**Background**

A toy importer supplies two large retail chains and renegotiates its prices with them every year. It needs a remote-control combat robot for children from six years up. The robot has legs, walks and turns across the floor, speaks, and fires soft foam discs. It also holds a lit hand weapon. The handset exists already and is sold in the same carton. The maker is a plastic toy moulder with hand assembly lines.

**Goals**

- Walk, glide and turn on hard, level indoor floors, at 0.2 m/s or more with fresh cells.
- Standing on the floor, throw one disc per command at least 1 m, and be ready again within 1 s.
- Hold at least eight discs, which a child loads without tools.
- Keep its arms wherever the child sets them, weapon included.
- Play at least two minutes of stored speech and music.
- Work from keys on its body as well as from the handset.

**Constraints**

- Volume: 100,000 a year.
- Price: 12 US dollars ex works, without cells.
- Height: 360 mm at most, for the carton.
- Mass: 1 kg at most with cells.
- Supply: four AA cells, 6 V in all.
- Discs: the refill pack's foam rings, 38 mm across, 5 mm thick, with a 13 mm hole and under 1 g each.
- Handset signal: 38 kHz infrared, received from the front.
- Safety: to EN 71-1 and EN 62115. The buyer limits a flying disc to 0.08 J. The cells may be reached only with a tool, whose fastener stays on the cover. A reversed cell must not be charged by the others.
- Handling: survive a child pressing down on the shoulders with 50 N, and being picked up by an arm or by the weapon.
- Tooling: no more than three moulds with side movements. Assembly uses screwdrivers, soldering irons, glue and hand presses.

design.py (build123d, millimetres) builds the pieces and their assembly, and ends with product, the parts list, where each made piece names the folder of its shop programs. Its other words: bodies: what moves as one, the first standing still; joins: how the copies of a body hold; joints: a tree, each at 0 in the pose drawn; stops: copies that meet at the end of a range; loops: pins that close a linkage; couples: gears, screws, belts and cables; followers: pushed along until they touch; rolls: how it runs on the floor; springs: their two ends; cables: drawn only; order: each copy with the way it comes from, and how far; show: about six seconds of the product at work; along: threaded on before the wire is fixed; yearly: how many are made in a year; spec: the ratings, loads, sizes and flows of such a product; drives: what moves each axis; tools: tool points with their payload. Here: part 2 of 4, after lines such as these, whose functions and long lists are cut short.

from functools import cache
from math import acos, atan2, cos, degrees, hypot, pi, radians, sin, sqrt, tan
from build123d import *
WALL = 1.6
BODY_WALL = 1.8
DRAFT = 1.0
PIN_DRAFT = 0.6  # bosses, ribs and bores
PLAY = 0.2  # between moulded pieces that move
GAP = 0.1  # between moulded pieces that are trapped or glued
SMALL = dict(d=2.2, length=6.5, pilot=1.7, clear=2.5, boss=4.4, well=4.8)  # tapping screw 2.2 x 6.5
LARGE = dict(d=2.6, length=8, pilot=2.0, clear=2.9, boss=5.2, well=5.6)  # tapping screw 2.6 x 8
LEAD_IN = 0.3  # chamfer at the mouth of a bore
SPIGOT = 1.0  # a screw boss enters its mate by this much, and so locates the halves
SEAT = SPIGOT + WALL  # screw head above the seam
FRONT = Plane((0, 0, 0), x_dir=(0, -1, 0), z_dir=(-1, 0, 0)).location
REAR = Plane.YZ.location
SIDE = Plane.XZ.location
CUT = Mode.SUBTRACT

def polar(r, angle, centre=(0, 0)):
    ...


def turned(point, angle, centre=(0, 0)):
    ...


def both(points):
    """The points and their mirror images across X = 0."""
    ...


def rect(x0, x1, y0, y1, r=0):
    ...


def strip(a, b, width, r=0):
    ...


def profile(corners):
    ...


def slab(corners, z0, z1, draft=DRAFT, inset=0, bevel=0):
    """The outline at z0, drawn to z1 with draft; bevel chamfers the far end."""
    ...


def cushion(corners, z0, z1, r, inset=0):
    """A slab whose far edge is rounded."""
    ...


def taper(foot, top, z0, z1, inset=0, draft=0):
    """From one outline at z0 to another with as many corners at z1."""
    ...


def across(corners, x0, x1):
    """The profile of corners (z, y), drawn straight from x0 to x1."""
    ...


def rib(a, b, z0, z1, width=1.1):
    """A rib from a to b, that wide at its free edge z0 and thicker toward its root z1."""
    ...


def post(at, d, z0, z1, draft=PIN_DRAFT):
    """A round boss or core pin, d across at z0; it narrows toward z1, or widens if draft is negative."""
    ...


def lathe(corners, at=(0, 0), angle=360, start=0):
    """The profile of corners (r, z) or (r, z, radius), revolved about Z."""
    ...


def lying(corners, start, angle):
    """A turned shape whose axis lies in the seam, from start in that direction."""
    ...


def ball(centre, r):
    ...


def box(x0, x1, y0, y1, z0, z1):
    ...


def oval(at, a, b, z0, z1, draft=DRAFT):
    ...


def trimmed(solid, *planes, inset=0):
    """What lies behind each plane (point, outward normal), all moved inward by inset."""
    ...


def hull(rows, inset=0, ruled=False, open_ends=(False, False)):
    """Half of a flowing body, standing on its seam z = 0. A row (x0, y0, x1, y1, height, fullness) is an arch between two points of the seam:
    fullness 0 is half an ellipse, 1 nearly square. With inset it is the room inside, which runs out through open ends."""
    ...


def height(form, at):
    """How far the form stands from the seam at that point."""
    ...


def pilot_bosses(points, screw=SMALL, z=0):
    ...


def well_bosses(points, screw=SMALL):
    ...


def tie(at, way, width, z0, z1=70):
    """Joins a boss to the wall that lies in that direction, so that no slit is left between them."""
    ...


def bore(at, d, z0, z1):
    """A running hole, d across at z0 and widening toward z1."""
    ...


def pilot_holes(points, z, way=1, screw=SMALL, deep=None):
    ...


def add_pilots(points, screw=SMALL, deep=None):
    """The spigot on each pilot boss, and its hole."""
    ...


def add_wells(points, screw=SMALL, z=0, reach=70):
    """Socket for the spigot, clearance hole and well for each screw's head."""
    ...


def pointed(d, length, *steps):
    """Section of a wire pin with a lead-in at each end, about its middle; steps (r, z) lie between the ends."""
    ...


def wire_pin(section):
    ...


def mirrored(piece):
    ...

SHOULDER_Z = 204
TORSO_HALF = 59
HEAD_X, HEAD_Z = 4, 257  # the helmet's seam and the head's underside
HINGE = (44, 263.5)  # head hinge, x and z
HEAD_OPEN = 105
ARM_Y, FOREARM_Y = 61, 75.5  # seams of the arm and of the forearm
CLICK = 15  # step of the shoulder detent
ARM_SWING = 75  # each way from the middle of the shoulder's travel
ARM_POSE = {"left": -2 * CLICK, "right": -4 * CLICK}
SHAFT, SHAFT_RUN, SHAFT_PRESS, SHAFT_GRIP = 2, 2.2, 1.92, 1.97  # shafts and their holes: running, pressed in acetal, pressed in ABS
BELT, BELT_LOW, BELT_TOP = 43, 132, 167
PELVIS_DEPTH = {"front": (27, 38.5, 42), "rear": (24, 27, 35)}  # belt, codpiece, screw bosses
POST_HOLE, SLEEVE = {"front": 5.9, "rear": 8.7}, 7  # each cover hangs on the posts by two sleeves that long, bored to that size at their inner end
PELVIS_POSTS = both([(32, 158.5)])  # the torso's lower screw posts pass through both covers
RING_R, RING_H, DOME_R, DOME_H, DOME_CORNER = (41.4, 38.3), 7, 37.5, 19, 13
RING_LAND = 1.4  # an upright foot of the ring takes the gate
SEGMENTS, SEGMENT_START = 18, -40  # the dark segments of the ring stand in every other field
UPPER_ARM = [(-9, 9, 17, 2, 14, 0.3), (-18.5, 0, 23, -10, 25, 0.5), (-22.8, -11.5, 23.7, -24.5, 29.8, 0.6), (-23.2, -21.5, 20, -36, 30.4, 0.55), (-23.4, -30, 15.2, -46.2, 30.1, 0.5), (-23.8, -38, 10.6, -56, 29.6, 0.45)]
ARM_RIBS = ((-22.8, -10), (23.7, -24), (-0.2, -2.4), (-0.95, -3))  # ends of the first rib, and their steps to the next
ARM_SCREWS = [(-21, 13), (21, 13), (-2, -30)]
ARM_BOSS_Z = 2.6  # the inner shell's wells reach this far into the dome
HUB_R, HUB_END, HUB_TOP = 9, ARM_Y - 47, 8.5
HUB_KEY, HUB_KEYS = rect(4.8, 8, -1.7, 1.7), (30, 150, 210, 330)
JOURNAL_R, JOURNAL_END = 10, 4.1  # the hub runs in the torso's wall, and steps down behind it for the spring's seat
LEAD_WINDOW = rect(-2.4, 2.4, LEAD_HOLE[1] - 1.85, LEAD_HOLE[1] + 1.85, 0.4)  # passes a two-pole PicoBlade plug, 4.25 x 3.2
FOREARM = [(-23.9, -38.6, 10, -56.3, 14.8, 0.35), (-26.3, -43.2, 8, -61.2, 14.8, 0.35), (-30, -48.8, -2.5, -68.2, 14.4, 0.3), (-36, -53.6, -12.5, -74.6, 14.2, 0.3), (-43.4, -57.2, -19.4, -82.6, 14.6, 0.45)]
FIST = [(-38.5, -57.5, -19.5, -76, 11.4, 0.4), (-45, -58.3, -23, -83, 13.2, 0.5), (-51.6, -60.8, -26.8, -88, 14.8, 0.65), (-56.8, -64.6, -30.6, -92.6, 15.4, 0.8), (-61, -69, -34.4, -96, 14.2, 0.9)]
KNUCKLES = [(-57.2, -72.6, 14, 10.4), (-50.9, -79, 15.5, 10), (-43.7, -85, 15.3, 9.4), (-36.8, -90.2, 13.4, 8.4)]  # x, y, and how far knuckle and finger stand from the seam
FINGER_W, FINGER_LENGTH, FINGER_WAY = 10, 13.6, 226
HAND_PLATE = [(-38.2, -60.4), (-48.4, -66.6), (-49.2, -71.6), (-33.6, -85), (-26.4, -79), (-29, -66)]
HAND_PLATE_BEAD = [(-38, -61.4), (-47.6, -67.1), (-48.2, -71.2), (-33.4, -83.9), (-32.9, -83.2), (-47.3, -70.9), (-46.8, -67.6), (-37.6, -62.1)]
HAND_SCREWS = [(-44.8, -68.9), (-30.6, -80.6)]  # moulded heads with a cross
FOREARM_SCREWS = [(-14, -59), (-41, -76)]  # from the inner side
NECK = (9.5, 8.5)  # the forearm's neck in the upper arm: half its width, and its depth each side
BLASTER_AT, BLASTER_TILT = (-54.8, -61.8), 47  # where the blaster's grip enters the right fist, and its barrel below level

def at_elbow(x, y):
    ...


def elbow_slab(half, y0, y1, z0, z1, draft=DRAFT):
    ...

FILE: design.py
def dome(inset=0):
    r, h, corner = DOME_R - inset, DOME_H - inset, DOME_CORNER - inset
    crown = ((r - corner) ** 2 + h * h - corner**2) / (2 * (h - corner))
    blend = polar(corner, degrees(atan2(crown - h, r - corner)), (r - corner, RING_H))
    with BuildPart() as cap:
        with BuildSketch(Plane.XZ):
            with BuildLine():
                RadiusArc(blend, (r, RING_H), corner)
                RadiusArc((0, RING_H + h), blend, crown)
                rim = [(r + 0.3, 0)] if inset else [(RING_R[1], RING_H - 0.2), (RING_R[0] - 0.05, RING_LAND), (RING_R[0], 0)]
                Polyline((r, RING_H), *rim, (0, 0), (0, RING_H + h))
            make_face()
        revolve(axis=Axis.Z)
    return cap.part.solid().rotate(Axis.Z, -105)


def field(k, r0, r1, z0, z1, trim=0):
    """One field of the segmented ring."""
    first, last = SEGMENT_START + k * 360 / SEGMENTS + trim, SEGMENT_START + (k + 1) * 360 / SEGMENTS - trim
    sector = slab([polar(30, first), polar(50, first), polar(50, last), polar(30, last)], -1, RING_H, PIN_DRAFT)
    return sector & lathe([(r0, z0), (r1[0], z0), (r1[0] - 0.05, RING_LAND), (r1[1], z1), (r0 + 0.15, z1)], start=first - 90)


@cache
def make_left_arm_outer():
    (a, b, step_a, step_b), rows = ARM_RIBS, []
    for k in range(9):
        out = 1.2 if k % 2 else -0.7 if k in (0, 8) else -0.1
        rows.append((a[0] + step_a[0] * k / 2 - out, a[1] + step_a[1] * k / 2 + 0.3 * out, b[0] + step_b[0] * k / 2 + out, b[1] + step_b[1] * k / 2 - 0.3 * out, 29.7 + 0.12 * k + out, 0.58))
    with BuildPart() as shell:
        add([dome(), hull(UPPER_ARM)])
        add(hull(rows, ruled=True))
        add(hull([(*at_elbow(-20, y), *at_elbow(20, y), 30.4, 0.46) for y in (3.2, 0.1)], ruled=True))  # bead round the elbow
        add(dome(WALL).fuse(hull(UPPER_ARM, WALL)).cut(*pilot_bosses(ARM_SCREWS, z=ARM_BOSS_Z + SEAT)), mode=CUT)
        add([field(k, 34.6, (45, 45), -0.5, RING_H - 0.7, 0.6) for k in range(0, 13, 2)], mode=CUT)
        add(elbow_slab(NECK[0] + 0.4, -2, 3, 0, FOREARM_Y - ARM_Y + NECK[1] + GAP, 0.6), mode=CUT)
        add(pilot_holes(ARM_SCREWS, ARM_BOSS_Z + WALL), mode=CUT)
    return shell.part


@cache
def make_left_arm_inner():
    """Its plate lies between z = 0 and the torso; the hub points to -Z."""
    plate = [(r[0], r[1]) for r in UPPER_ARM[2:]] + [(r[2], r[3]) for r in UPPER_ARM[:1:-1]]
    socket = SMALL["boss"] / 2 + GAP
    top = ARM_BOSS_Z + WALL
    with BuildPart() as shell:
        add([post((0, 0), 2 * RING_R[0], 0, -WALL, 8), slab(plate, 0, -WALL, 8), post((0, 0), 2 * HUB_R, 0, -HUB_END), post((0, 0), 2 * JOURNAL_R, 0, -JOURNAL_END)])
        add(lathe([(15.2, -1), (19, -1), (18.6, TORSO_HALF + GAP - ARM_Y), (15.6, TORSO_HALF + GAP - ARM_Y)]))  # this ring bears on the torso's side
        add([post(p, 7.2, top + SPIGOT, -0.5, -PIN_DRAFT) for p in ARM_SCREWS])
        add(post((0, 0), 2 * HUB_R, HUB_TOP, -0.5, -PIN_DRAFT))
        add([trimmed(rib((0, 0), p, HUB_TOP - 0.2, -0.5, 1.4), ((*p, top - 1.4), (*p, 85))) for p in ARM_SCREWS])  # carry the hub's load to the screws
        add(elbow_slab(NECK[0] + 0.1, 0.1, 1.6, -0.5, FOREARM_Y - ARM_Y - NECK[1] - GAP))  # closes the forearm's socket
        add([slab([turned(p, a - ARM_POSE["left"]) for p in HUB_KEY], 0.5 - HUB_END, -HUB_END - 2) for a in HUB_KEYS])
        add(post((0, 0), 2 * (HUB_R - WALL) + 0.3, HUB_TOP + 0.1, WALL - HUB_END, DRAFT).cut(post((0, 0), LARGE["boss"], -4, -HUB_END, -PIN_DRAFT)), mode=CUT)
        add(pilot_holes([(0, 0)], -HUB_END, 1, LARGE, 7), mode=CUT)
        add(slab([(*turned(p, -ARM_POSE["left"]), p[2]) for p in LEAD_WINDOW], WALL + 0.1 - HUB_END, -HUB_END - 1, 0), mode=CUT)
        add([lathe([(0, -2), (2.5, -2), (2.4, ARM_BOSS_Z), (1.25, ARM_BOSS_Z), (1.25, top), (socket, top), (socket + 0.05, top + 2), (0, top + 2)], p) for p in ARM_SCREWS], mode=CUT)
    return shell.part


def make_right_arm_outer():
    return mirrored(make_left_arm_outer())


def make_right_arm_inner():
    return mirrored(make_left_arm_inner())


@cache
def make_shoulder_ring():
    """Its segments stand in the notches of the arm's skirt."""
    span = 360 / SEGMENTS
    with BuildPart() as ring:
        add(lathe([(34.2, 0), (35.6, 0), (35.55, 2.8), (34.25, 2.8)], angle=13 * span - 2, start=SEGMENT_START + 1))
        add([field(k, 35.2, (RING_R[0] - 0.3, RING_R[1] - 0.1), 0, RING_H - 0.8, 0.9) for k in range(0, 13, 2)])
    return ring.part


# ---- Shoulder detent: a sprung cup washer, keyed in the torso's wall, clicks in the hub cap
# The spring is shut in on the hub, between that washer and a seat on the hub's step, so the arm is laid into the torso with its groove open.
WASHER_R, WASHER_T, WASHER_KEY, CAP_T, RIDGE = 14.6, 1.6, 8, 2.2, 0.8
SPRING_OD, SPRING_WIRE, SPRING_FREE, SPRING_COILS = 21.6, 1, 23.5, 2
SPRING_SEAT_T = 1
SPRING_FITTED = HUB_END - JOURNAL_END - SPRING_SEAT_T - WASHER_T
STOP_LUG = 53  # half the angle of the cap's stop lug


def ridge(angle, r0, r1, grow=0):
    wedge = across([(-0.5, -1.25 - grow), (RIDGE + grow, 0), (-0.5, 1.25 + grow)], r0, r1) & box(0, 20, -3, 3, -1, RIDGE + grow - 0.1)
    return wedge.rotate(Axis.Z, angle)


@cache
def make_detent_washer():
    bowl, rim = SPRING_OD / 2 + 0.5, RIDGE + JOURNAL_END - HUB_END - GAP
    with BuildPart() as washer:  # its ridges and its stop point to +Z, the robot's middle
        add(lathe([(0, 0), (WASHER_R, 0), (WASHER_R, -WASHER_T), (bowl + 2, -WASHER_T), (bowl + 1.9, rim), (bowl + 0.1, rim), (bowl, -WASHER_T), (0, -WASHER_T)]))
        add([slab(rect(x * (bowl + 0.3), x * (WASHER_R - 0.7), -WASHER_KEY / 2, WASHER_KEY / 2), -1, rim - 2.2, PIN_DRAFT) for x in (-1, 1)])
        add([ridge(a, HUB_R + 0.4, 11) for a in (0, 90, 180, 270)])
        add(lathe([(11.6, -0.5), (WASHER_R - 0.05, -0.5), (WASHER_R - 0.1, 2.6), (11.7, 2.6)], angle=360 - 2 * (STOP_LUG + ARM_SWING), start=90 + STOP_LUG + ARM_SWING))
        Hole(HUB_R + PLAY)
    return washer.part


@cache
def make_spring_seat():
    inner, outer, t = HUB_R + GAP, SPRING_OD / 2 + LEAD_IN, SPRING_SEAT_T
    with BuildPart() as seat:
        add(lathe([(inner, 0), (outer - LEAD_IN, 0), (outer, LEAD_IN), (outer, t - LEAD_IN), (outer - LEAD_IN, t), (inner, t)]))
    return seat.part


@cache
def make_hub_cap():
    with BuildPart() as cap:
        add([post((0, 0), 22.6, 0, CAP_T, 0), lathe([(10, 0), (WASHER_R, 0), (WASHER_R, CAP_T), (10, CAP_T)], angle=2 * STOP_LUG, start=90 - STOP_LUG)])
        add([ridge(a, HUB_R + 0.1, 11.5, 0.02) for a in range(0, 360, CLICK)], mode=CUT)
        add([slab([turned(p, a) for p in HUB_KEY], -1, 3, 0, -GAP) for a in HUB_KEYS], mode=CUT)
        add([post((0, 0), LARGE["clear"], -1, 3, 0), slab(LEAD_WINDOW, -1, 3, 0)], mode=CUT)
    return cap.part


@cache
def make_detent_spring():
    with BuildPart() as spring:
        with BuildSketch():
            Circle(SPRING_OD / 2)
            Circle(SPRING_OD / 2 - SPRING_WIRE, mode=CUT)
        extrude(amount=SPRING_FITTED)
    return spring.part


# ---- Forearms: in the arm's frame, about their own seam
def finger(x, y, high, inset=0):
    corners = strip(polar(-4.8, FINGER_WAY, (x, y)), polar(FINGER_LENGTH - 1.4 * (x < -55), FINGER_WAY, (x, y)), FINGER_W, 4.6)
    return cushion(corners, 0, high - inset, 3.2 - inset, inset)


def knuckle(x, y, high):
    return lathe([(0, 4), (5, 4), (4.6, high, 2.6), (0, high)], (x, y))


@cache
def forearm_form(which, inset=0):
    with BuildPart() as form:
        add([hull(FOREARM, inset), hull(FIST, inset, open_ends=(True, False))])
        add([finger(x, y, high, inset) for x, y, _, high in KNUCKLES])
        if which == "inner":  # thumb
            add(cushion(strip((-44.4, -64.6), (-60.6, -78.6), 11.2, 5.2), 0, 18.6 - inset, 4.4 - inset, inset))
        elif not inset:
            add([knuckle(x, y, high) for x, y, high, _ in KNUCKLES])
    return form.part


def beads(form, points, d):
    """A ribbed hose, as a row of rings across its line."""
    ways = [degrees(atan2(b[1] - a[1], b[0] - a[0])) for a, b in zip(points[:1] + points, points[1:] + points[-1:])]
    ring = rect(-0.85, 0.85, -d / 2, d / 2, 0.75)
    return [slab([(*turned(c, way, p), c[2]) for c in ring], height(form, p) - 1.6, height(form, p) + 1.5, 2, bevel=0.35) for p, way in zip(points, ways)]


def curve(a, b, c, count):
    return [tuple((1 - t) ** 2 * u + 2 * t * (1 - t) * v + t * t * w for u, v, w in zip(a, b, c)) for t in (k / (count - 1) for k in range(count))]


def stud(form, at, d, proud, draft=6):
    top = height(form, at) + proud
    return post(at, d, top, top - proud - 3.5, -draft)


@cache
def forearm_half(which):
    skin = forearm_form(which)
    with BuildPart() as half:
        add(skin)
        add([elbow_slab(NECK[0], -1.5, 3, 0, NECK[1]), elbow_slab(NECK[0] + 2.2, 2.3, 3.9, 0, NECK[1] - 0.6, 0.6)])
        add(hull([(*at_elbow(-19.6, -0.35), *at_elbow(19.5, -0.35), 15.2, 0.35), (-26.9, -43.4, 8.4, -61.8, 15.4, 0.35)]))  # cuff
        if which == "outer":
            add([slab(HAND_PLATE, 8, 20, 0) & hull(FIST).moved(Pos(0, 0, 0.5)), slab(HAND_PLATE_BEAD, 8, 20, 0) & hull(FIST).moved(Pos(0, 0, 1))])
            knobs = [(-23.1, -55.6), (-13.1, -60.5)]
            add([stud(skin, p, 6.6, 1.8) for p in knobs])
            add([stud(skin, p, 3.8, 1.5) for p in ((-38.9, -69.2), (-31.2, -75.6), *HAND_SCREWS)])
            add([slab(strip(polar(-1.3, a, p), polar(1.3, a, p), 0.6), height(skin, p) + 1, 18, -5) for p in HAND_SCREWS for a in (30, 120)], mode=CUT)
            add([stud(skin, (x, y), 3.4, 0.5) for x, y, _, _ in KNUCKLES])
            add(beads(skin, curve((-24, -60), (-26.5, -67), (-36, -69), 8), 3.6) + beads(skin, curve((-15, -65), (-19, -70.5), (-28.2, -74.4), 8), 3.2))
            add([slab(strip(polar(-3.8, a, p), polar(3.8, a, p), 1), height(skin, p) + 1.3, 25, -5) for p, a in zip(knobs, (45, 65))], mode=CUT)
        room = forearm_form(which, WALL).fuse(elbow_slab(NECK[0] - WALL, -3.5, 5, 0, NECK[1] - WALL))
        add(room.cut(*(pilot_bosses(FOREARM_SCREWS) if which == "outer" else well_bosses(FOREARM_SCREWS))), mode=CUT)
        add_pilots(FOREARM_SCREWS) if which == "outer" else add_wells(FOREARM_SCREWS)
    return half.part


def at_blaster(x, y):
    return turned((x, y), BLASTER_TILT, BLASTER_AT)


def gripping(which):
    """The right fist takes the blaster's grip between two cheeks, and its screw boss passes through the grip's eye."""
    with BuildPart() as half:
        add(forearm_half(which))
        add([rib(at_blaster(x * (GRIP + 0.8), 2), at_blaster(x * (GRIP + 0.8), -GRIP_CHEEK), GAP, 20, 1.3) & forearm_form(which, 0.8) for x in (-1, 1)])
        add(slab([at_blaster(*p[:2]) for p in rect(-GRIP - 0.15, GRIP + 0.15, -GRIP_CHEEK, 4)], 0, GRIP_DEPTH + GAP), mode=CUT)
    return half.part


def make_left_forearm_outer():
    return forearm_half("outer")


def make_left_forearm_inner():
    return mirrored(forearm_half("inner"))


def make_right_forearm_outer():
    return mirrored(gripping("outer"))


def make_right_forearm_inner():
    return gripping("inner")


# ---- Blaster: origin where its grip enters the fist, the barrel toward -X
GRIP, GRIP_DEPTH, GRIP_LENGTH, GRIP_CHEEK, GRIP_LEADS = 6, 4.6, 26, 9, -12  # inside the fist
GRIP_EYE = turned((FOREARM_SCREWS[1][0] - BLASTER_AT[0], FOREARM_SCREWS[1][1] - BLASTER_AT[1]), -BLASTER_TILT)
GRIP_EYE_D = {"outer": SMALL["boss"] + 0.3, "inner": SMALL["well"] + 2.7}
GRIP_OUTLINE = [(-GRIP, -GRIP_LENGTH, 4), (GRIP, -GRIP_LENGTH, 4), (GRIP, 4), (-GRIP, 4)]
BARREL_Y, NOSE = 21, -35
BLASTER_BODY = [(NOSE, 13.5, 1), (-11, 12), (-8, 9), (24, 9, 2), (25.6, 21), (24, 30, 1.5), (-14, 29.5), (-16, 28.4), (NOSE, 28.4, 1)]
BLASTER_HALF = 8.2
BLASTER_SCREWS = [(-23, 17), (18.4, 23.6)]
MUZZLE_D, MUZZLE_LENGTH = 8.4, 8.5


@cache
def blaster_half(which):
    with BuildPart() as half:
        add([slab(BLASTER_BODY, 0, BLASTER_HALF, bevel=1), slab(rect(-10, 15, 2.6, 11), 0, 7, bevel=0.8), slab(GRIP_OUTLINE, 0, GRIP_DEPTH)])
        add([slab(rect(23.6, 31.6, 11, 25), 0, 5.6), slab(rect(31, 32.6, 9, 27), 0, 8, 0.6)])  # butt
        add([slab([(12.5, 28), (23.4, 28), (21, 35.5, 1), (14.5, 35.5, 1)], 0, 6.9, bevel=1.2), lathe([(0, 0), (2.9, 0), (2.8, 5.6, 0.6), (0, 5.6)], (-29, 30.2))])  # sights
        add(slab([(-16, 28), (-11.5, 28), (-8, 33.4), (10, 32.4), (13.8, 29), (14.4, 34.8), (-9.5, 36.2, 2)], 0, 2.2))  # carrying handle
        magazine = [(0, 0), (5.4, 0.2, 2), (5.4, 7)] + [(r, y + dy) for y in (8.6, 11.6, 14.6) for r, dy in ((5.4, -1.2), (6.3, -0.6), (6.3, 0.6), (5.4, 1.2))] + [(5.8, 17), (5.8, 26), (0, 26.2)]
        collar = [(0, 0), (7, 0.1), (6.8, 3, 0.6), (0, 3.2)]
        add([trimmed(lying(*shape), ((0, 0, 0), (0, 0, -1))) for shape in ((magazine, (NOSE + 1.5, 11.4), 0), (collar, (NOSE + 0.5, BARREL_Y), 180))])
        add([post((-11, 21), 14, 6, BLASTER_HALF + 0.9, 10), ball((-11, 21, 4.6), 7.4) & post((-11, 21), 16, BLASTER_HALF, 15, 0)])
        pads = [rect(-3, 12, 12.6, 18.2, 2.6), rect(-3, 3, 24, 26.6, 1.2), rect(5, 14, 24, 26.6, 1.2), [(14.6, 11), (22.6, 11), (22.6, 15), (18, 15), (16.4, 19), (14.6, 19)]]
        add([slab(pad, BLASTER_HALF - 0.5, BLASTER_HALF + 0.6, 10) for pad in pads] + [post(p, 2.8, BLASTER_HALF, BLASTER_HALF + 1.3, 10) for p in ((0, 15.4), (9, 15.4))] + [post((-30.4, 16.8), 3.8, 7, BLASTER_HALF + 1, 10)])
        room = [slab(BLASTER_BODY, 0, BLASTER_HALF - WALL, inset=WALL), slab(rect(-8.4, 13.4, 4.2, 12), 0, 5.4), slab(rect(WALL - GRIP, GRIP - WALL, GRIP_EYE[1] + GRIP_EYE_D[which] / 2 + WALL, 5), 0, GRIP_DEPTH - 1.5), slab(rect(22, 30, 12.6, 23.4), 0, 4)]
        room += [slab([(14.4, 27), (21.8, 27), (19.8, 33.9), (15.8, 33.9)], 0, 5.1), slab(rect(NOSE + 3.5, -7, 8.4, 16, 1), 0, 3.2), ball((-11, 21, 4.6), 5.7) & post((-11, 21), 13, 6.2, 15, 0)]
        holder = [rib((NOSE + 4.8, 5), (NOSE + 4.8, 29), -1, 12), tie(BLASTER_SCREWS[0], -90, 4, 0)]  # the rib holds the lamp
        add(room[0].fuse(*room[1:]).cut(*holder, *(pilot_bosses(BLASTER_SCREWS) if which == "outer" else well_bosses(BLASTER_SCREWS))), mode=CUT)
        add(lying([(0, -4), (MUZZLE_D / 2 + GAP, -4), (MUZZLE_D / 2 + GAP, 1.35), (MUZZLE_D / 2 + 1.2, 1.4), (MUZZLE_D / 2 + 1.2, 3), (3, 3.05), (3, 4.1), (1.9, 4.15), (1.9, 7), (0, 7)], (NOSE, BARREL_Y), 0), mode=CUT)
        add(slab(rect(-32, -19.6, 21.4, 25.6, 0.6), BLASTER_HALF - 0.5, BLASTER_HALF + 1, -5), mode=CUT)  # side window
        add([bore(GRIP_EYE, GRIP_EYE_D[which], -0.1, GRIP_DEPTH + 1), lying(rect(0, 1.6, 0, 5), (GRIP - 3, GRIP_LEADS), 0)], mode=CUT)
        add_pilots(BLASTER_SCREWS) if which == "outer" else add_wells(BLASTER_SCREWS)
    return half.part


def make_blaster_outer():
    return mirrored(blaster_half("outer"))


def make_blaster_inner():
    return blaster_half("inner")


@cache
def make_muzzle():
    r, tip = MUZZLE_D / 2, MUZZLE_LENGTH + 5.4
    with BuildPart() as muzzle:  # its flange is trapped between the blaster's halves
        add(lathe([(2.7, 0), (r + 1, 0), (r + 1, 1.4), (r, 1.4), (r - 0.1, tip - 3), (r - 0.5, tip - 3), (r - 0.6, tip, 0.5), (0, tip), (0, tip - 1.3), (2.4, tip - 1.3)]))
    return muzzle.part


# ---- Head: FRONT and REAR frames on the helmet's seam. Rows are (height, half width, depth from the seam)
PLATE_TOP = HEAD_Z + WALL
SKULL = {
    "front": [(PLATE_TOP + GAP, 29, 29), (272, 29.5, 29.8), (285, 29.2, 29.6), (295, 27.7, 28.2), (303, 24.6, 25.2), (310, 19.2, 19.6), (315, 12.4, 12.8), (318, 4, 4)],
    "rear": [(PLATE_TOP + GAP, 29, 37), (272, 29.5, 37.4), (285, 29.2, 36.6), (295, 27.7, 35), (303, 24.6, 32), (310, 19.2, 26.4), (315, 12.4, 18), (318, 4, 6)],
}
SKULL_FULL = 0.12
CHEEKS = [(HEAD_Z, 31, 41), (268, 31.2, 39.4), (279, 31.2, 37.6)]
FACE_GUARD = [(HEAD_Z, 32.4, 45.2), (264, 32.4, 44.8), (270, 32.3, 42), (280.5, 32, 40), (295, 30, 38.4), (301, 27.8, 32.8), (306, 24.6, 25.6)]
JAW_LINE = both([(14, 255), (14, 267, 4), (21, 273.4, 12), (36, 278.6), (36, 310)])
EAR_Z, EAR_R, EAR_SURROUND, EAR_SEAT, EAR_FACE = 288, 9.6, 13, 24.5, 36
EAR_RELIEF = 29.6  # a cap's front half starts outside the helmet
WINDOW = (280.6, 294, 12.4)  # the visor's window: bottom, top, and its ends from the seam
VISOR_END = WINDOW[2] - 0.95
HELMET_SCREWS = [(-22, 264.5), (22, 264.5), (0, 307)]  # under the crest and the neck band
EYE_BOARD, EYE_BOARD_Z, EYE_BOARD_SCREWS = (-16, 16, 271.5, 303), 10, [(0, 275), (0, 299.5)]
COLLAR_Z = 271.6
COLLAR_TONGUE, COLLAR_SLOT = 0.9, 15.5  # half heights and widths: each hose's tongue lies in a slot of the crest
CREST_SCREW, CREST_SEAT, CREST_SPIGOT = (0, 282), 35.5, 6.6  # the crest's lower boss stands in a socket of the helmet
HINGE_R, HINGE_Y, LUG_HALF, HINGE_PIN_LENGTH, HINGE_PIN_FLOOR = 3.2, 12, 1.8, 12, 5.2
HEEL_WAY = -65  # the open head's stop is a heel on each inner fork, whose face lies in this direction from the hinge
CATCH_Y, CATCH_R, LUG_FRONT = 7.2, (3.9, 8.2), 10.4  # the heel meets a catch on the lug's inner side, between these radii
HINGE_NOTCH = rect(-17.9, 17.9, 250, HINGE[1] + 4.3)


def arches(rows, full=SKULL_FULL):
    return [(-a, y, a, y, b, full) for y, a, b in rows]


@cache
def skull(which, inset=0, open_below=True):
    rows = SKULL[which]
    if inset > 0:
        rows = rows[:-1] + [(317.4, 7.5, rows[-1][2] + 4.5)]
    if inset < 0:
        rows = [(HEAD_Z - 3, *rows[0][1:])] + rows[1:]
    return hull(arches(rows), inset, open_ends=(open_below, False))


def helmet_half(which):
    with BuildPart() as half:
        add(skull(which))
        crest = [(-7, 304, 7, 304, 23, 1), (-8, 311, 8, 311, 19.6, 1), (-8.4, 316.5, 8.4, 316.5, 11.6, 1), (-8, 320, 8, 320, 3.4, 1)]
        add(hull(crest) if which == "front" else slab(both([(8, 320, 1.5), (8.4, 314)]), 0, 11.6))
        if which == "rear":  # a pad over each collar hose
            add([cushion(rect(x * 19.6, x * 26, 276.2, 280.4, 1.9), 12, 28, 1) for x in (-1, 1)])
        if which == "front":
            inside = pilot_bosses(HELMET_SCREWS[2:]) + [post(p, SMALL["boss"], 1, 40, -PIN_DRAFT) for p in HELMET_SCREWS[:2]]
            inside += [tie(p, way, 4, 6) for p, way in zip(HELMET_SCREWS, (180, 0))]
            inside += [post(p, SMALL["boss"], EYE_BOARD_Z + 1.6, 40, -PIN_DRAFT) for p in EYE_BOARD_SCREWS]
            add(skull(which, WALL).cut(*inside), mode=CUT)
            add(across([(WINDOW[2] - 1, WINDOW[0] - 1.4), (45, WINDOW[0] - 2), (45, WINDOW[1] + 2), (WINDOW[2] - 1, WINDOW[1] + 1.4)], -40, 40), mode=CUT)
            add_pilots(HELMET_SCREWS[2:])
            add(pilot_holes(HELMET_SCREWS[:2], 1, deep=7.2) + pilot_holes(EYE_BOARD_SCREWS, EYE_BOARD_Z + 1.6), mode=CUT)
        else:
            inside = well_bosses(HELMET_SCREWS[2:]) + [post(p, SMALL["well"] + 2.4, 1, 45, -PIN_DRAFT) for p in HELMET_SCREWS[:2]]
            inside += [tie(p, way, 6.8, z) for p, way, z in zip(HELMET_SCREWS, (180, 0, 90), (1.2, 1.2, 16))]
            inside += [post(CREST_SCREW, d, CREST_SEAT - deep, 45, -PIN_DRAFT) for d, deep in ((SMALL["boss"], 7.2), (CREST_SPIGOT + 3, WALL))]
            add(skull(which, WALL).cut(*inside), mode=CUT)
            add_wells(HELMET_SCREWS[2:])
            add([lathe([(0, 0), (1.25, 0), (1.25, 2.2), (2.4, 2.2), (2.9, 48), (0, 48)], p) for p in HELMET_SCREWS[:2]], mode=CUT)
            add([slab(HINGE_NOTCH, 27, 45, -DRAFT), bore(CREST_SCREW, CREST_SPIGOT + GAP, CREST_SEAT, 40), *pilot_holes([CREST_SCREW], CREST_SEAT, -1, deep=6)], mode=CUT)
            add(lying(rect(0, EAR_SURROUND + GAP, 0, 80), (-40, EAR_Z), 0) - box(-20, 20, 270, 310, -20, 20), mode=CUT)
    return half.part


def make_helmet_front():
    return helmet_half("front")


def make_helmet_rear():
    return helmet_half("rear")


@cache
def mask_room():
    return hull(arches([(HEAD_Z, 31, 41), (268, 31.2, 39.4), (280.5, 31.2, 38.6), (295, 29.6, 38.2), (301, 27.4, 32.6), (304, 25.6, 28)]), 1.65, True, (True, False))


@cache
def make_mask():
    low, high, end = WINDOW
    with BuildPart() as mask:  # brow and jaw
        add(hull(arches(FACE_GUARD), ruled=True) & slab(JAW_LINE, 0, 50))
        add(hull(arches(CHEEKS)))
        split(bisect_by=Plane((0, 301.7, 0), z_dir=(0, 1, -0.145)), keep=Keep.BOTTOM)
        add(mask_room(), mode=CUT)
        add(skull("front", -GAP), mode=CUT)
        add(across([(end, low + 0.6, 5.5), (50, low - 0.2), (50, high + 1.3), (end, high - 0.8, 5.5)], -40, 40), mode=CUT)
        add(lying(rect(0, EAR_R + GAP, 0, 80), (-40, EAR_Z), 0), mode=CUT)
    return mask.part


@cache
def make_visor():
    low, high, _ = WINDOW
    rows = [(low - 1.3, 28.9, 35.8), (high + 1.3, 27.2, 32.6)]
    with BuildPart() as visor:
        add(hull(arches(rows)))
        add(hull(arches(rows), 1.3, open_ends=(True, True)), mode=CUT)
        split(bisect_by=Plane.XY.offset(VISOR_END))
    return visor.part


NAPE_OUTLINE = both([(36, HEAD_Z), (36, 274), (19, 274), (18.5, 295, 40), (14, 309, 20), (8.6, 316.5), (8.6, 324)])
FAN = (0, 303)


@cache
def make_nape():
    with BuildPart() as nape:  # neck band and crest, with its fan
        add(skull("rear", -1.75) & slab(NAPE_OUTLINE, 0, 45, 0.6))
        add(box(-12, 12, 310, 325, -1, 11.8), mode=CUT)
        add([lathe([(0, 22), (10.6, 22), (10.3, 35), (8.4, 37.6), (8.4, 38.4), (0, 38.4)], FAN), lathe([(0, 34), (5.6, 34), (5.2, 40.4, 1), (0, 40.4)], CREST_SCREW)])
        add([rib(polar(9, a, FAN), polar(11, a, FAN), 35.2, 22, 1.4) for a in range(0, 360, 30)])
        add([post(FAN, 16.6, 20, 35.6, DRAFT), skull("rear", -GAP)], mode=CUT)
        add([post(FAN, 13, 37.6, 40, -10).cut(post(FAN, 5, 36, 41, 0)), slab(HINGE_NOTCH, 27, 45, -DRAFT)], mode=CUT)
        add(slab(rect(-COLLAR_SLOT, COLLAR_SLOT, COLLAR_Z - COLLAR_TONGUE - 0.05, COLLAR_Z + COLLAR_TONGUE + 0.05), 32, 45, -PIN_DRAFT), mode=CUT)
        add(post(CREST_SCREW, CREST_SPIGOT, CREST_SEAT, 38, 0))
        add([post(CREST_SCREW, SMALL["clear"], 30, 41, 0), bore(CREST_SCREW, SMALL["well"], CREST_SEAT + 2, 41)], mode=CUT)
    return nape.part


@cache
def make_ear_cap():
    """Along its own axis; the half surround lies behind it, at +X."""
    face, side = EAR_FACE - EAR_SEAT, 31.6 - EAR_SEAT
    with BuildPart() as cap:
        add(lathe([(0, 0), (EAR_R, 0), (EAR_R - 0.15, face - 2.2), (8.4, face - 2), (8.2, face, 0.5), (0, face)]))
        add(lathe([(9, 0), (EAR_SURROUND, 0), (EAR_SURROUND - 0.15, side, 0.8), (9, side)], angle=178, start=-89))
        add([rib(polar(8, a), polar(9.4, a), face - 1, face - 2.6, 2.4) for a in range(0, 360, 45)])
        add([post((0, 0), 2 * EAR_R - 3.2, -0.1, face - 3, DRAFT), post((0, 0), 13, 0, face - WALL, DRAFT)], mode=CUT)
        add(slab(rect(-12, 0.3, -14, 14), -1, EAR_RELIEF - EAR_SEAT), mode=CUT)
    return cap.part


@cache
def make_left_collar():
    """Upright, about the hose's middle; it lies on the cheek and the neck band."""
    band, cheek = skull("rear", -1.75), hull(arches(FACE_GUARD[:1] + [(270, 31.3, 39.4), (280, 31.3, 37.6)]), ruled=True)
    line = [(height(band, (u, COLLAR_Z)), -u) for u in (0.3, 8, 15.3, 21.6, 26.6, 29.9)] + [(0, -31.3)] + [(-height(cheek, (u, COLLAR_Z)), -u) for u in (30.3, 27.8)]
    stops = [(x * 1.02, y * 1.02) for x, y in line]
    with BuildPart() as hose:
        for k, (a, b) in enumerate(zip(stops, stops[1:])):
            length, r = hypot(b[0] - a[0], b[1] - a[1]), 4.1 if k < 6 else 4.4
            section = [(0, -0.9), (r - 0.7, -0.8), (r, 0.6), (r - 0.05, length - 0.9), (r - 1, length + 0.8), (0, length + 0.9)]
            add(lying(section, a, degrees(atan2(b[1] - a[1], b[0] - a[0]))))
        add(slab([(line[0][0], 9), *line, (-40, -10), (-40, 9)], -6, 6, PIN_DRAFT, -0.55), mode=CUT)
        seat = [(height(band, (u, COLLAR_Z)), -u) for u in (2, 7, 12)]
        add(slab([(x - 1.2, y) for x, y in seat] + [(x + 1.5, y) for x, y in seat[::-1]], -COLLAR_TONGUE, COLLAR_TONGUE, 0))
        split(bisect_by=Plane.XZ.offset(PLAY), keep=Keep.TOP)
    return hose.part


def make_right_collar():
    with BuildPart() as twin:
        add(make_left_collar())
        mirror(about=Plane.XZ, mode=Mode.REPLACE)
    return twin.part


@cache
def make_hinge_pin():
    return wire_pin(pointed(SHAFT, HINGE_PIN_LENGTH))

@cache
def make_head_base():
    """Upright, on the head's seam and underside."""
    axis, rise = HINGE[0] - HEAD_X, HINGE[1] - HEAD_Z
    down = Pos(0, 0, -HEAD_Z)
    knuckle = [(axis - 8, 0), (axis + 1.5, 0), (axis + HINGE_R, rise - 2.5), (axis + HINGE_R - 0.1, rise + HINGE_R, 2.8), (axis - HINGE_R, rise + HINGE_R, 2.8), (axis - HINGE_R - 0.2, WALL), (axis - 8, WALL)]
    heeled = [knuckle[0], (axis + 4.3, 0), (axis + 5, rise - 3), (axis + HINGE_R, rise - 0.4), *knuckle[3:]]
    slot, hub = axis - LUG_FRONT - 2 * PLAY, HINGE_R - 0.05
    brace = [(slot - 9, 0), (axis - 2.4, 0), (axis - 2.4, rise + 2.6), (slot - 3, rise + 2.6), (slot - 9, WALL)]  # an outer fork runs on at its full width past the slot's end
    heel_face = [(axis + drop / tan(radians(-HEEL_WAY)), rise - drop, r) for drop, r in ((rise + 1, 0), (hub, 0.6))]
    relief = [(slot, -1), *heel_face, (axis - hub, rise - hub, 3), (axis - hub + 0.1, 12), (slot, 12)]  # where the catch passes
    tab_top = HELMET_SCREWS[0][1] - HEAD_Z + 4
    with BuildPart() as base:
        plates = [hull(arches([(HEAD_Z - 2, a, b), (HEAD_Z + 4, a - 0.1, b - 0.1)])).moved(down * frame) for frame, a, b in ((FRONT, 29.05, 38.6), (REAR, 28.95, 36.9))]
        add([plate & box(-50, 50, -40, 40, 0, WALL) for plate in plates])
        for fork, y0, y1 in ((heeled, 4, HINGE_Y - LUG_HALF - PLAY), *((part, HINGE_Y + LUG_HALF + PLAY, 17.5) for part in (knuckle, brace))):
            cheek = Solid.extrude(Plane.XZ * profile(fork), (0, 40, 0)).moved(Pos(0, -20, 0))
            add([cheek & slab(rect(20, 50, y * y0, y * y1), -1, 12, PIN_DRAFT) for y in (-1, 1)])
        add([trimmed(rib((-21, y), (axis - 2.4, y), rise + 2.6, 0.5, 1.8), ((-21, y, 3), (-0.35, 0, 1))) for y in (-15.8, -5.6, 5.6, 15.8)])  # carry the forks
        add(slab(rect(-1, 1, -25.6, 25.6), 0.5, tab_top, PIN_DRAFT))  # clamped between the helmet's screw bosses
        add([box(slot, 50, y * (HINGE_Y - LUG_HALF - PLAY), y * (HINGE_Y + LUG_HALF + PLAY), -1, 3) for y in (-1, 1)], mode=CUT)
        add([Solid.extrude(Plane.XZ * profile(relief), (0, y * (HINGE_Y - CATCH_Y), 0)).moved(Pos(0, y * CATCH_Y, 0)) for y in (-1, 1)], mode=CUT)
        add([Solid.make_cylinder(SMALL["clear"] / 2, 6, Plane((-3, u, v - HEAD_Z), z_dir=(1, 0, 0))) for u, v in HELMET_SCREWS[:2]], mode=CUT)
        add([Solid.make_cylinder(SHAFT_GRIP / 2, 14, Plane((axis, y * HINGE_PIN_FLOOR, rise), z_dir=(0, y, 0))) for y in (-1, 1)], mode=CUT)
    return base.part


# ---- Torso: FRONT and REAR frames on its seam
SEAM = both([(17, 145.2), (43.6, 151), (61, 159.4), (61, 246.6), (0, 259.4, 140)])
CHEST_BACK = both([(17, 145.2), (43.6, 151), (61, 159.4), (61, 235), (31, 251.5, 70), (0, 256.4, 60)])
CHEST_FRONT = both([(17, 148.2), (40, 158.4), (61, 170), (61, 227), (30, 246, 68), (0, 251, 58)])
CHEST_R, CHEST_CENTRE = 108, (0, 200, -48)
DRUM_R = (45.4, 50)  # round each shoulder: at the torso's side, and further in
BACK, BAY_FACE, BAY_FLOOR = 56, 60.2, 45
HUMP = [(232, 36, 59.4), (240, 35, 57), (247, 33, 52.6), (252, 28, 46.5), (255.3, 16, 40)]
HUMP_ROOM = [(231, 34.2, 57.7), (239, 33.2, 55.4), (245.4, 31.6, 51.6), (249.8, 27.6, 46.4), (253.4, 15.5, 38)]
MOUTH_D = 42.9  # for the magazine, under the head
TORSO_SCREWS = both([(49, 239)]) + PELVIS_POSTS  # from the back
FIN_Y, FIN_BASE, FIN_X = 46, 243.4, (-22.5, 20.5)
PANEL = (0, 200.5), 42.5, 47.5  # middle and half axes of the chest panel
PANEL_SCREWS = both([(31, 177), (31, 224)])
PANEL_SEAT = 47  # where the panel's bosses stand, in sockets of the front shell
CELL_PITCH, CELL_Z, CELL_LENGTH = 14.8, 197, 50.3  # bay for four IEC R6 (AA) cells
CELLS = [CELL_PITCH * (k - 1.5) for k in range(4)]
CELL_RIB, CELL_RIB_Z = 0.5, (CELL_Z - 11, CELL_Z + 11)  # two ribs across the floor carry the cells' jackets clear of the contacts' feet
CELL_X = BAY_FLOOR + CELL_RIB + 7.15
BAY = rect(-29.7, 29.7, CELL_Z - 29, CELL_Z + 29, 1)
DOOR_SCREW, DOOR_LOW, DOOR_TOP, DOOR_TONGUE, DOOR_SLIDE = (0, 230.4), 166, 233, 3.5, 2.6
DOOR_FACE = BAY_FACE + WALL + GAP
CAPTIVE_LENGTH, CAPTIVE_THREAD, CAPTIVE_NECK = 10, 3.5, 1.8  # the door's screw is wound once through the door, and then hangs in it by its neck
NUT_D, NUT_T, NUT_BOSS = 3.5, 4, 9  # knurled M2.5 insert nut, pressed hot into its boss from inside until flush
NUT_SEAT = DOOR_FACE - CAPTIVE_LENGTH + CAPTIVE_THREAD
CONTACT_PEG, CONTACT_FOOT = 5.3, 21  # a contact's pegs: from its cell's middle, across and along
PLUS_W, PLUS_H = 5.8, 10  # the plate at each cell's plus end
PLUS_GUARD, PLUS_RECESS = 3.75, 0.5  # a rib on each side stands proud of it: an IEC R6 pip passes between them, and a reversed cell's flat end stops short
SWITCH_Z, SWITCH_SCREWS = 156.4, 8.7
MAIN_BOARD, MAIN_BOARD_X, MAIN_BOARD_SCREWS = (-26.5, 26.5, 152.4, 184), 39.2, both([(22.8, 157.2), (0, 180.3)])
HEAD_LEADS = (38.5, 249.6, 4)  # the trough where the head's leads rise to the hinge: its floor and half width; a four-pole PicoBlade plug, 6.75 x 3.2, passes
DECK_Z, DECK_REAR = 201.5, 42.9


def drum(inset):
    (side, inner), half = DRUM_R, TORSO_HALF
    section = [(0, -half - 3), (side - 3 - 1.4 * inset, -half - 3), (inner - inset, 4.6 - half + 0.4 * inset), (inner + 6 - inset, -28), (inner + 6 - inset, 28), (inner - inset, half - 4.6 - 0.4 * inset), (side - 3 - 1.4 * inset, half + 3), (0, half + 3)]
    return lying(section, (0, SHOULDER_Z), 0)


def flanked(solid, inset):
    lean = tan(radians(PIN_DRAFT))
    return trimmed(trimmed(solid, *[((x * TORSO_HALF, 0, 0), (x, 0, lean)) for x in (-1, 1)], inset=inset), ((0, 0, 0), (0, 0, -1)))


@cache
def torso_front_form(inset=0):
    with BuildPart() as form:
        add(flanked(taper(CHEST_BACK, CHEST_FRONT, 0, 63, inset), inset) & ball(CHEST_CENTRE, CHEST_R - inset))
        yoke = trimmed(slab(SEAM, 0, 40, 1.2, inset), ((0, 232, 31.5), (0, 0.36, 1)), ((0, 222, 0), (0, -1, 0)), inset=inset)
        add(flanked(yoke & drum(inset), inset))
    return form.part


@cache
def torso_rear_form(inset=0):
    with BuildPart() as form:
        add(flanked(slab(SEAM, 0, 60, 1.2, inset) & drum(inset), inset) & box(-70, 70, 100, 300, 0, 52 - inset))
        facets = [((x * 53.5, 0, 0), (x, 0, 0.03)) for x in (-1, 1)] + [((x * 52, 200, 47.4), (x * 0.72, 0.03, 1)) for x in (-1, 1)]
        facets += [((x * 34, 251, 20), (x * 0.3, 1, 0.42)) for x in (-1, 1)]
        pack = trimmed(slab(SEAM, 0.5, BAY_FACE - inset, 2, inset + 0.3), *facets, inset=inset)
        add(pack - across([(BACK - inset, 140), (BACK - inset, 161 + 1.35 * inset), (66, 161.3 + 1.35 * inset), (66, 140)], -60, 60))  # the switch lies in a step
        add(hull(arches(HUMP_ROOM if inset else HUMP, 1)))
    return form.part


def torso_openings(which):
    """Notches at the seam: magazine mouth, shoulder seats with their keyways, fin slots and the pelvis."""
    belt, fin = PELVIS_DEPTH[which][0], abs(FIN_X[which == "rear"])
    cuts = [lying(rect(0, MOUTH_D / 2, 0, 14), (0, 247), 90)] + [lying(rect(0, JOURNAL_R + PLAY, 0, 10), (x * 52, SHOULDER_Z), 90 - x * 90) for x in (-1, 1)]
    cuts += [slab(rect(x * 55, x * 62, SHOULDER_Z - WASHER_KEY / 2, SHOULDER_Z + WASHER_KEY / 2), WASHER_R - 0.5, 0, -PIN_DRAFT, -GAP) for x in (-1, 1)]
    cuts += [slab(rect(x * (FIN_Y - 6.1), x * (FIN_Y + 6.1), FIN_BASE + 1.5, 256), 0, fin + GAP) for x in (-1, 1)]
    return cuts + [slab(rect(-BELT - GAP, BELT + GAP, 140, BELT_TOP + 0.5), 0, belt + GAP).cut(*[post(p, POST_HOLE[which], -1, 40, 0) for p in PELVIS_POSTS])]


@cache
def make_torso_front():
    with BuildPart() as shell:
        add(torso_front_form())
        add(ball(CHEST_CENTRE, CHEST_R + 0.9) & slab(both([(15.5, 148.8), (20, 156), (20, 160)]), 40, 60, 0) - oval(PANEL[0], PANEL[1] + GAP, PANEL[2] + GAP, 39, 61, 0))  # tab under the chest panel
        add(torso_front_form(BODY_WALL).cut(*pilot_bosses(TORSO_SCREWS, LARGE), *[post(p, LARGE["boss"] + 3.2, PANEL_SEAT - WALL, 70, -PIN_DRAFT) for p in PANEL_SCREWS]), mode=CUT)
        add(torso_openings("front"), mode=CUT)
        add(oval((0, 201.5), 27.5, 43, 40, 70, -DRAFT), mode=CUT)  # behind the chest panel
        add([slab(strip((x * 15, 229), (x * 25.4, 235.1), 5.8, 2.6), 40, 70, -DRAFT) for x in (-1, 1)], mode=CUT)  # for the key board's upper bosses
        add([post(p, LARGE["clear"], 40, 70, 0) for p in PANEL_SCREWS] + [post(p, LARGE["boss"] + 2 * GAP, PANEL_SEAT, 70, -PIN_DRAFT) for p in PANEL_SCREWS], mode=CUT)
        add_pilots(TORSO_SCREWS, LARGE, 21)
    return shell.part


HINGE_STOP = 5.2  # the lug's shoulder backs the collar if the open head is forced on
HINGE_LUG = [(15, 250), (15, 255.9), (HINGE[0] - LUG_FRONT, 256.2), (HINGE[0] - LUG_FRONT, HINGE[1] + HINGE_R - 0.15, 2.6), (HINGE[0] + HINGE_R - 0.3, HINGE[1] + HINGE_R - 0.3, 2.6), (HINGE[0] + HINGE_R, HINGE[1] - 0.4), (HINGE[0] + HINGE_STOP, HINGE[1] - 3), (HINGE[0] + 4.2, 256), (HINGE[0] + 11, 246), (HINGE[0] + 11, 240), (30, 240)]


@cache
def make_torso_rear():
    switch_floor = BACK - BODY_WALL
    inside = well_bosses(TORSO_SCREWS, LARGE) + [slab(BAY, BAY_FLOOR - BODY_WALL, 70, -DRAFT, -BODY_WALL), post(DOOR_SCREW, NUT_BOSS, NUT_SEAT - NUT_T, 70, -PIN_DRAFT), tie(DOOR_SCREW, 90, 5.6, NUT_SEAT)]
    inside += [slab(rect(x * 45.4, x * 62, 235.4, 252), 24, 70, -PIN_DRAFT) for x in (-1, 1)] + [tie(p, -90, 7, 25) for p in PELVIS_POSTS]
    inside += [post(p, SMALL["boss"], MAIN_BOARD_X, 70, -PIN_DRAFT) for p in MAIN_BOARD_SCREWS]
    inside += [rib((x * 8, DECK_Z + y), (x * 26, DECK_Z + y), 40.8, 44) for x in (-1, 1) for y in (0.7, -WALL - 0.7)]  # groove for the launcher's deck
    inside += [post((x * SWITCH_SCREWS, SWITCH_Z), SMALL["boss"], switch_floor - 8, 70, -PIN_DRAFT) for x in (-1, 1)]
    near, far = (polar(r, HEEL_WAY - HEAD_OPEN, HINGE) for r in CATCH_R)
    catch = [near, (*far, 0.6), (far[0], 248), (14, 248), (14, 270), (near[0], 270)]
    with BuildPart() as shell:
        add(torso_rear_form())
        add([across(HINGE_LUG, -20, 20) & slab(rect(x * (HINGE_Y - LUG_HALF - 0.2), x * (HINGE_Y + LUG_HALF + 0.2), 230, 280), 14, 60, PIN_DRAFT) for x in (-1, 1)])
        add([across(HINGE_LUG, -20, 20) & across(catch, -20, 20) & slab(rect(x * CATCH_Y, x * HINGE_Y, 230, 280), 14, 60, PIN_DRAFT) for x in (-1, 1)])
        add(slab(rect(-24, 24, 161.6, DOOR_LOW - 0.2), BAY_FACE - 1, BAY_FACE + 1.8))  # the bar that the door's tongues go under
        add(torso_rear_form(BODY_WALL).cut(*inside), mode=CUT)
        add(torso_openings("rear"), mode=CUT)
        add(slab(BAY, BAY_FLOOR, 70, -DRAFT), mode=CUT)
        add([rib((x, CELL_Z - 15), (x, CELL_Z + 15), BAY_FLOOR + 5, BAY_FLOOR - 0.5) for x in (-CELL_PITCH, 0, CELL_PITCH)])
        add([rib((BAY[0][0] - 0.5, y), (BAY[1][0] + 0.5, y), BAY_FLOOR + CELL_RIB, BAY_FLOOR - 0.5) for y in CELL_RIB_Z])
        add([shape for k, x in enumerate(CELLS) for shape in plus_ribs(x, (-1) ** k)])
        add([post((x + side * CONTACT_PEG, CELL_Z + end * CONTACT_FOOT), 1.8, BAY_FLOOR - 0.5, BAY_FLOOR + 1.2, 0) for side, end, x in contact_pegs()])
        tongues = [slab(rect(x - DOOR_TONGUE - 0.4, x + DOOR_TONGUE + 0.4, 163.2, DOOR_LOW - 0.15), BAY_FACE + GAP, 50, -DRAFT) for x in (-CELL_PITCH, CELL_PITCH)]
        add(tongues + [slab(rect(x - DOOR_TONGUE - 0.3, x + DOOR_TONGUE + 0.3, DOOR_LOW - 0.2, 170), BAY_FACE - 1.9, 63, -DRAFT) for x in (-CELL_PITCH, CELL_PITCH)], mode=CUT)
        add([post((x, CELL_Z - CONTACT_FOOT), 3, 40, 46, 0) for x in (CELLS[0], CELLS[3])], mode=CUT)  # to the terminals
        add([slab(rect(-4.5, 4.5, SWITCH_Z - 2, SWITCH_Z + 2), 53, 58, 0), slab(rect(-HEAD_LEADS[2], HEAD_LEADS[2], HEAD_LEADS[1], 258), HEAD_LEADS[0], 56, -PIN_DRAFT)], mode=CUT)  # switch lever, the head's leads
        run_floor = BAY_FACE - CAPTIVE_THREAD - GAP
        run = rect(-1.5, 1.5, DOOR_SCREW[1] - 1.5, DOOR_SCREW[1] + DOOR_SLIDE + 1.5, 1.4)  # the loosened screw's thread slides with the door
        add([post(DOOR_SCREW, NUT_D, NUT_SEAT - NUT_T - 1, run_floor, 0), slab(run, run_floor, BAY_FACE + 1, -PIN_DRAFT)], mode=CUT)
        add(pilot_holes(MAIN_BOARD_SCREWS, MAIN_BOARD_X) + pilot_holes([(x * SWITCH_SCREWS, SWITCH_Z) for x in (-1, 1)], switch_floor - 8, deep=7), mode=CUT)
        add([lying(rect(0, SHAFT_RUN / 2, 0, 6), (x * (HINGE_Y - 3), HINGE[1]), 90 - x * 90).moved(Pos(0, 0, HINGE[0])) for x in (-1, 1)], mode=CUT)
        add_wells(TORSO_SCREWS, LARGE)
    return shell.part


def plus_ribs(x, end):
    """From that end of the bay: a guard on each side of a cell's plus plate, and the rib that backs the plate."""
    wall = BAY[1 + end][1] + end * 0.5
    noses = [(-PLUS_GUARD, -PLUS_RECESS), (0, CONTACT_T + GAP), (PLUS_GUARD, -PLUS_RECESS)]
    return [rib((x + u, CELL_Z + end * (CELL_LENGTH / 2 + v)), (x + u, wall), BAY_FLOOR + PLUS_H, BAY_FLOOR - 0.5) for u, v in noses]


def contact_pegs():
    """Each as (side of its cell, end of the bay, cell)."""
    top = [(-1, 1, CELLS[0]), (1, 1, CELLS[1]), (-1, 1, CELLS[2]), (1, 1, CELLS[3])]
    return top + [(-1, -1, CELLS[1]), (1, -1, CELLS[2])] + [(side, -1, x) for side in (-1, 1) for x in (CELLS[0], CELLS[3])]


@cache
def make_fin():
    """Upright, on the foot of its flange, which lies between the torso's screw boss and its roof; the roof rises toward +Y."""
    half, top = (FIN_X[1] - FIN_X[0]) / 2, 268.5 - FIN_BASE
    side = both([(half - 0.05, -2), (half - 0.3, 5), (half - 5.2, 18, 23), (half - 11.7, top, 5.5)])

    def blade(inset):
        halves = [slab(side, 0, z * (8 - inset), inset=inset).moved(SIDE) for z in (-1, 1)]
        flanks = [((0, y * 5.5, 3), (0, y, 0.02)) for y in (-1, 1)] + [((0, y * 5.3, 12), (0, y, 0.13)) for y in (-1, 1)] + [((0, y * 2.4, top), (0, y, 0.8)) for y in (-1, 1)]
        return trimmed(trimmed(halves[0].fuse(halves[1]), *flanks, inset=inset), ((0, 0, 0), (0, 0, -1)))

    with BuildPart() as fin:
        add([blade(0), trimmed(slab(rect(-12, 12, -7.6, 7.6, 1), 0, 7), ((0, 0, 4.1), (0, -0.21, 1)))])
        add(blade(WALL), mode=CUT)
        add(box(-0.25, 0.25, -9, 9, 6, top + 1) - blade(0.25), mode=CUT)  # the torso's seam runs on over it
    return fin.part


# ---- Chest panel, keys, grille: FRONT frame
PANEL_R = CHEST_R + 4.6
SLOT = rect(-21.4, 21.4, DECK_Z - WALL - 0.15, 208.8, 0.8)
KEY_FLOOR = 54.6
KEY_RECESS = [(-18, 215.6, 0.6), (18, 215.6, 0.6), (17.6, 241.6, 15), (-17.6, 241.6, 15)]
KEY_MOUTH = [(-20.4, 211.4, 0.6), (20.4, 211.4, 0.6), (18.6, 243, 16), (-18.6, 243, 16)]
KEYS = [[(0, 227, 1), (9, 239.6, 1), (-9, 239.6, 1)]] + [[(x * 4, 224.2, 1), (x * 16.3, 224.2, 1), (x * 13.4, 238, 1)] for x in (-1, 1)]
OVAL_KEYS, OVAL_KEY = [(x, 219.7) for x in (-11.7, 0, 11.7)], (4.2, 2.3)  # middles and half axes
KEY_SWITCHES = [*OVAL_KEYS, (0, 235), (-11.6, 228.6), (11.6, 228.6)]
KEY_BOARD, KEY_BOARD_Z, KEY_BOARD_SCREWS = (-25.5, 25.5, 212, 240), 45.8, both([(22, 216), (22.4, 233.4)])
GRILLE, GRILLE_SIZE = (0, 176.4), (25, 14.6)
SPEAKER_Z, SPEAKER_SCREWS = 53.6, both([(16.2, 176.4)])
LUGS = [((x * 31, y0), (x * 45, y1)) for x in (-1, 1) for y0, y1 in ((177.6, 170.6), (220.4, 227.6))]


def on_ball(r, at):
    return sqrt(r * r - at[0] ** 2 - (at[1] - CHEST_CENTRE[1]) ** 2) + CHEST_CENTRE[2]


PANEL_RIM = on_ball(CHEST_R + GAP, (0, PANEL[0][1] + PANEL[2]))  # where the rims of panel and grille lie nearest the seam
GRILLE_RIM = on_ball(PANEL_R - 2 * WALL + PLAY, (0, GRILLE[1] - GRILLE_SIZE[1] - 1.2))


@cache
def make_chest_panel():
    middle, a, b = PANEL
    inside = [slab(SLOT, 53, 70, -DRAFT, -1.5), taper(KEY_RECESS, KEY_MOUTH, KEY_FLOOR - 1.4, 64, -1.5)]
    with BuildPart() as panel:
        add(ball(CHEST_CENTRE, PANEL_R) & oval(middle, a, b, 44, 70))
        for inner, outer in LUGS:
            top, normal = on_ball(PANEL_R, inner) + 1.8, (outer[0] - inner[0], outer[1] - inner[1], 27)
            way = degrees(atan2(normal[1], normal[0]))
            saddle = trimmed(slab(strip(polar(3.5, way, inner), polar(-3.5, way, outer), 7), 42, 66, -1.5), ((*inner, top - 0.8), -Vector(normal)))
            add(trimmed(slab(strip(inner, outer, 5.4), 42, 66, 1.5), ((*inner, top), normal)) - saddle)
        add((ball(CHEST_CENTRE, PANEL_R - WALL) & oval(middle, a - WALL, b - WALL, 43, 70)).cut(*inside), mode=CUT)
        add(ball(CHEST_CENTRE, CHEST_R + GAP).cut(oval((0, 201.5), 27, 42.4, 40, 70, 0)), mode=CUT)
        add([post(p, screw["boss"], z, 70, -PIN_DRAFT) & ball(CHEST_CENTRE, PANEL_R - 0.8) for screw, z, points in ((SMALL, KEY_BOARD_Z, KEY_BOARD_SCREWS), (LARGE, PANEL_SEAT, PANEL_SCREWS)) for p in points])
        add([slab(SLOT, 52, 70, -DRAFT), taper(KEY_RECESS, KEY_MOUTH, KEY_FLOOR, 64.6), oval(GRILLE, GRILLE_SIZE[0] + GAP, GRILLE_SIZE[1] + GAP, 50, 70, PIN_DRAFT)], mode=CUT)
        add([slab(key, KEY_FLOOR - 2, KEY_FLOOR + 1, 0, -PLAY) for key in KEYS] + [oval(p, OVAL_KEY[0] + PLAY, OVAL_KEY[1] + PLAY, KEY_FLOOR - 2, KEY_FLOOR + 1, 0) for p in OVAL_KEYS], mode=CUT)
        add(pilot_holes(KEY_BOARD_SCREWS, KEY_BOARD_Z) + pilot_holes(PANEL_SCREWS, PANEL_SEAT, 1, LARGE), mode=CUT)
    return panel.part


@cache
def make_key_mat():
    back = KEY_FLOOR - 1.4
    with BuildPart() as mat:
        add(slab(KEY_RECESS, back, back - 1, 0, -0.5))
        add([slab(key, back - 0.5, KEY_FLOOR + 3, 2, bevel=0.4) for key in KEYS] + [oval(p, *OVAL_KEY, back - 0.5, KEY_FLOOR + 3, 2) for p in OVAL_KEYS])
        add([post(p, 3.4, back - 0.5, KEY_BOARD_Z + 5.35, 3) for p in KEY_SWITCHES])
        add([post(p, 2.8, back - 0.5, KEY_BOARD_Z, 2) for p in both([(8.6, 236.6), (0, 226.5)])])  # feet on the key board
    return mat.part


@cache
def make_grille():
    a, b = GRILLE_SIZE
    pitch, ends = 5.9, 19.3
    with BuildPart() as grille:
        add(ball(CHEST_CENTRE, PANEL_R + 0.6) & oval(GRILLE, a, b, 50, 70, PIN_DRAFT))
        add((oval(GRILLE, a - 1.4, b - 1.4, 50, 70, -DRAFT) & slab(rect(-ends, ends, 160, 193), 55, 69, -DRAFT)) - ball(CHEST_CENTRE, PANEL_R - 0.5), mode=CUT)  # leaves the rim and the end fields
        add(ball(CHEST_CENTRE, PANEL_R - WALL - GAP) & oval(GRILLE, a + 1.4, b + 1.2, 50, 70, PIN_DRAFT))  # flange
        bulge = ball((0, GRILLE[1] + 7, -3.3), 68.6) & oval(GRILLE, a - 0.6, b - 0.6, 50, 70)
        add([bulge & slab(rect((k + 0.5) * pitch - 1.4, (k + 0.5) * pitch + 1.4, 160, 193), 55, 70, 1.5) for k in range(-3, 3)])
        darts = [[(x * (ends + 0.5), GRILLE[1] - 1.5), (x * (a - 1.6), GRILLE[1] - 0.3), (x * (a - 1.6), GRILLE[1] + 0.3), (x * (ends + 0.5), GRILLE[1] + 1.5)] for x in (-1, 1)]
        add([slab(dart, 57, 64, 0) & ball(CHEST_CENTRE, PANEL_R + 1.2) for dart in darts])
        add(ball(CHEST_CENTRE, PANEL_R - 2 * WALL + 0.2), mode=CUT)
        seat = lathe([(12.6, SPEAKER_Z), (14.1, SPEAKER_Z), (14.1, SPEAKER_Z - 1.1), (15.2, SPEAKER_Z - 1.1), (15.45, 66), (12.4, 66)], GRILLE)
        add([(shape & ball(CHEST_CENTRE, PANEL_R - 2.2)) for shape in [seat] + [post(p, SMALL["boss"], SPEAKER_Z - 1.1, 66, -PIN_DRAFT) for p in SPEAKER_SCREWS]])
        slots = [rect(k * pitch - 1.2, k * pitch + 1.2, GRILLE[1] + y * (10.6 - 0.9 * k * k), GRILLE[1] + y * (12.8 - 0.7 * k * k)) for k in (-1, 0, 1) for y in (-1, 1)]
        add([slab(slot, SPEAKER_Z + 1.5, 70, -PIN_DRAFT) for slot in slots], mode=CUT)  # the sound leaves at the ends of the middle gaps
        add(pilot_holes(SPEAKER_SCREWS, SPEAKER_Z - 1.1, deep=6.5), mode=CUT)
    return grille.part


# ---- Battery door and contacts: REAR frame. Its ribs and rings stand out behind the torso
CONTACT_T, CONTACT_BEND_R, CONTACT_W, CONTACT_HALF, CONTACT_HOLE, CONTACT_EAR = 0.2, 1.2, 7, 2.6, 1.72, 1.7
CONTACT_RUNS = [(7.85, 89), (14, 91), (2.8, 81), (7, 35), (1.7, 0)]  # from corner to corner along the strip's middle, and the bend that follows
CONTACT_FREE = 18  # the hairpin stands so many degrees further open without a cell
PLUS_RUNS = [((CELL_LENGTH + CONTACT_T) / 2 - CONTACT_FOOT, 90), (PLUS_H - CONTACT_T, 0)]
CONTACT_LEGS = {"-": (CONTACT_RUNS, CONTACT_W), "+": (PLUS_RUNS, PLUS_W)}
BOARD_T, BOARD_HOLE, BOARD_CORNER = 1.6, 2.5, 2
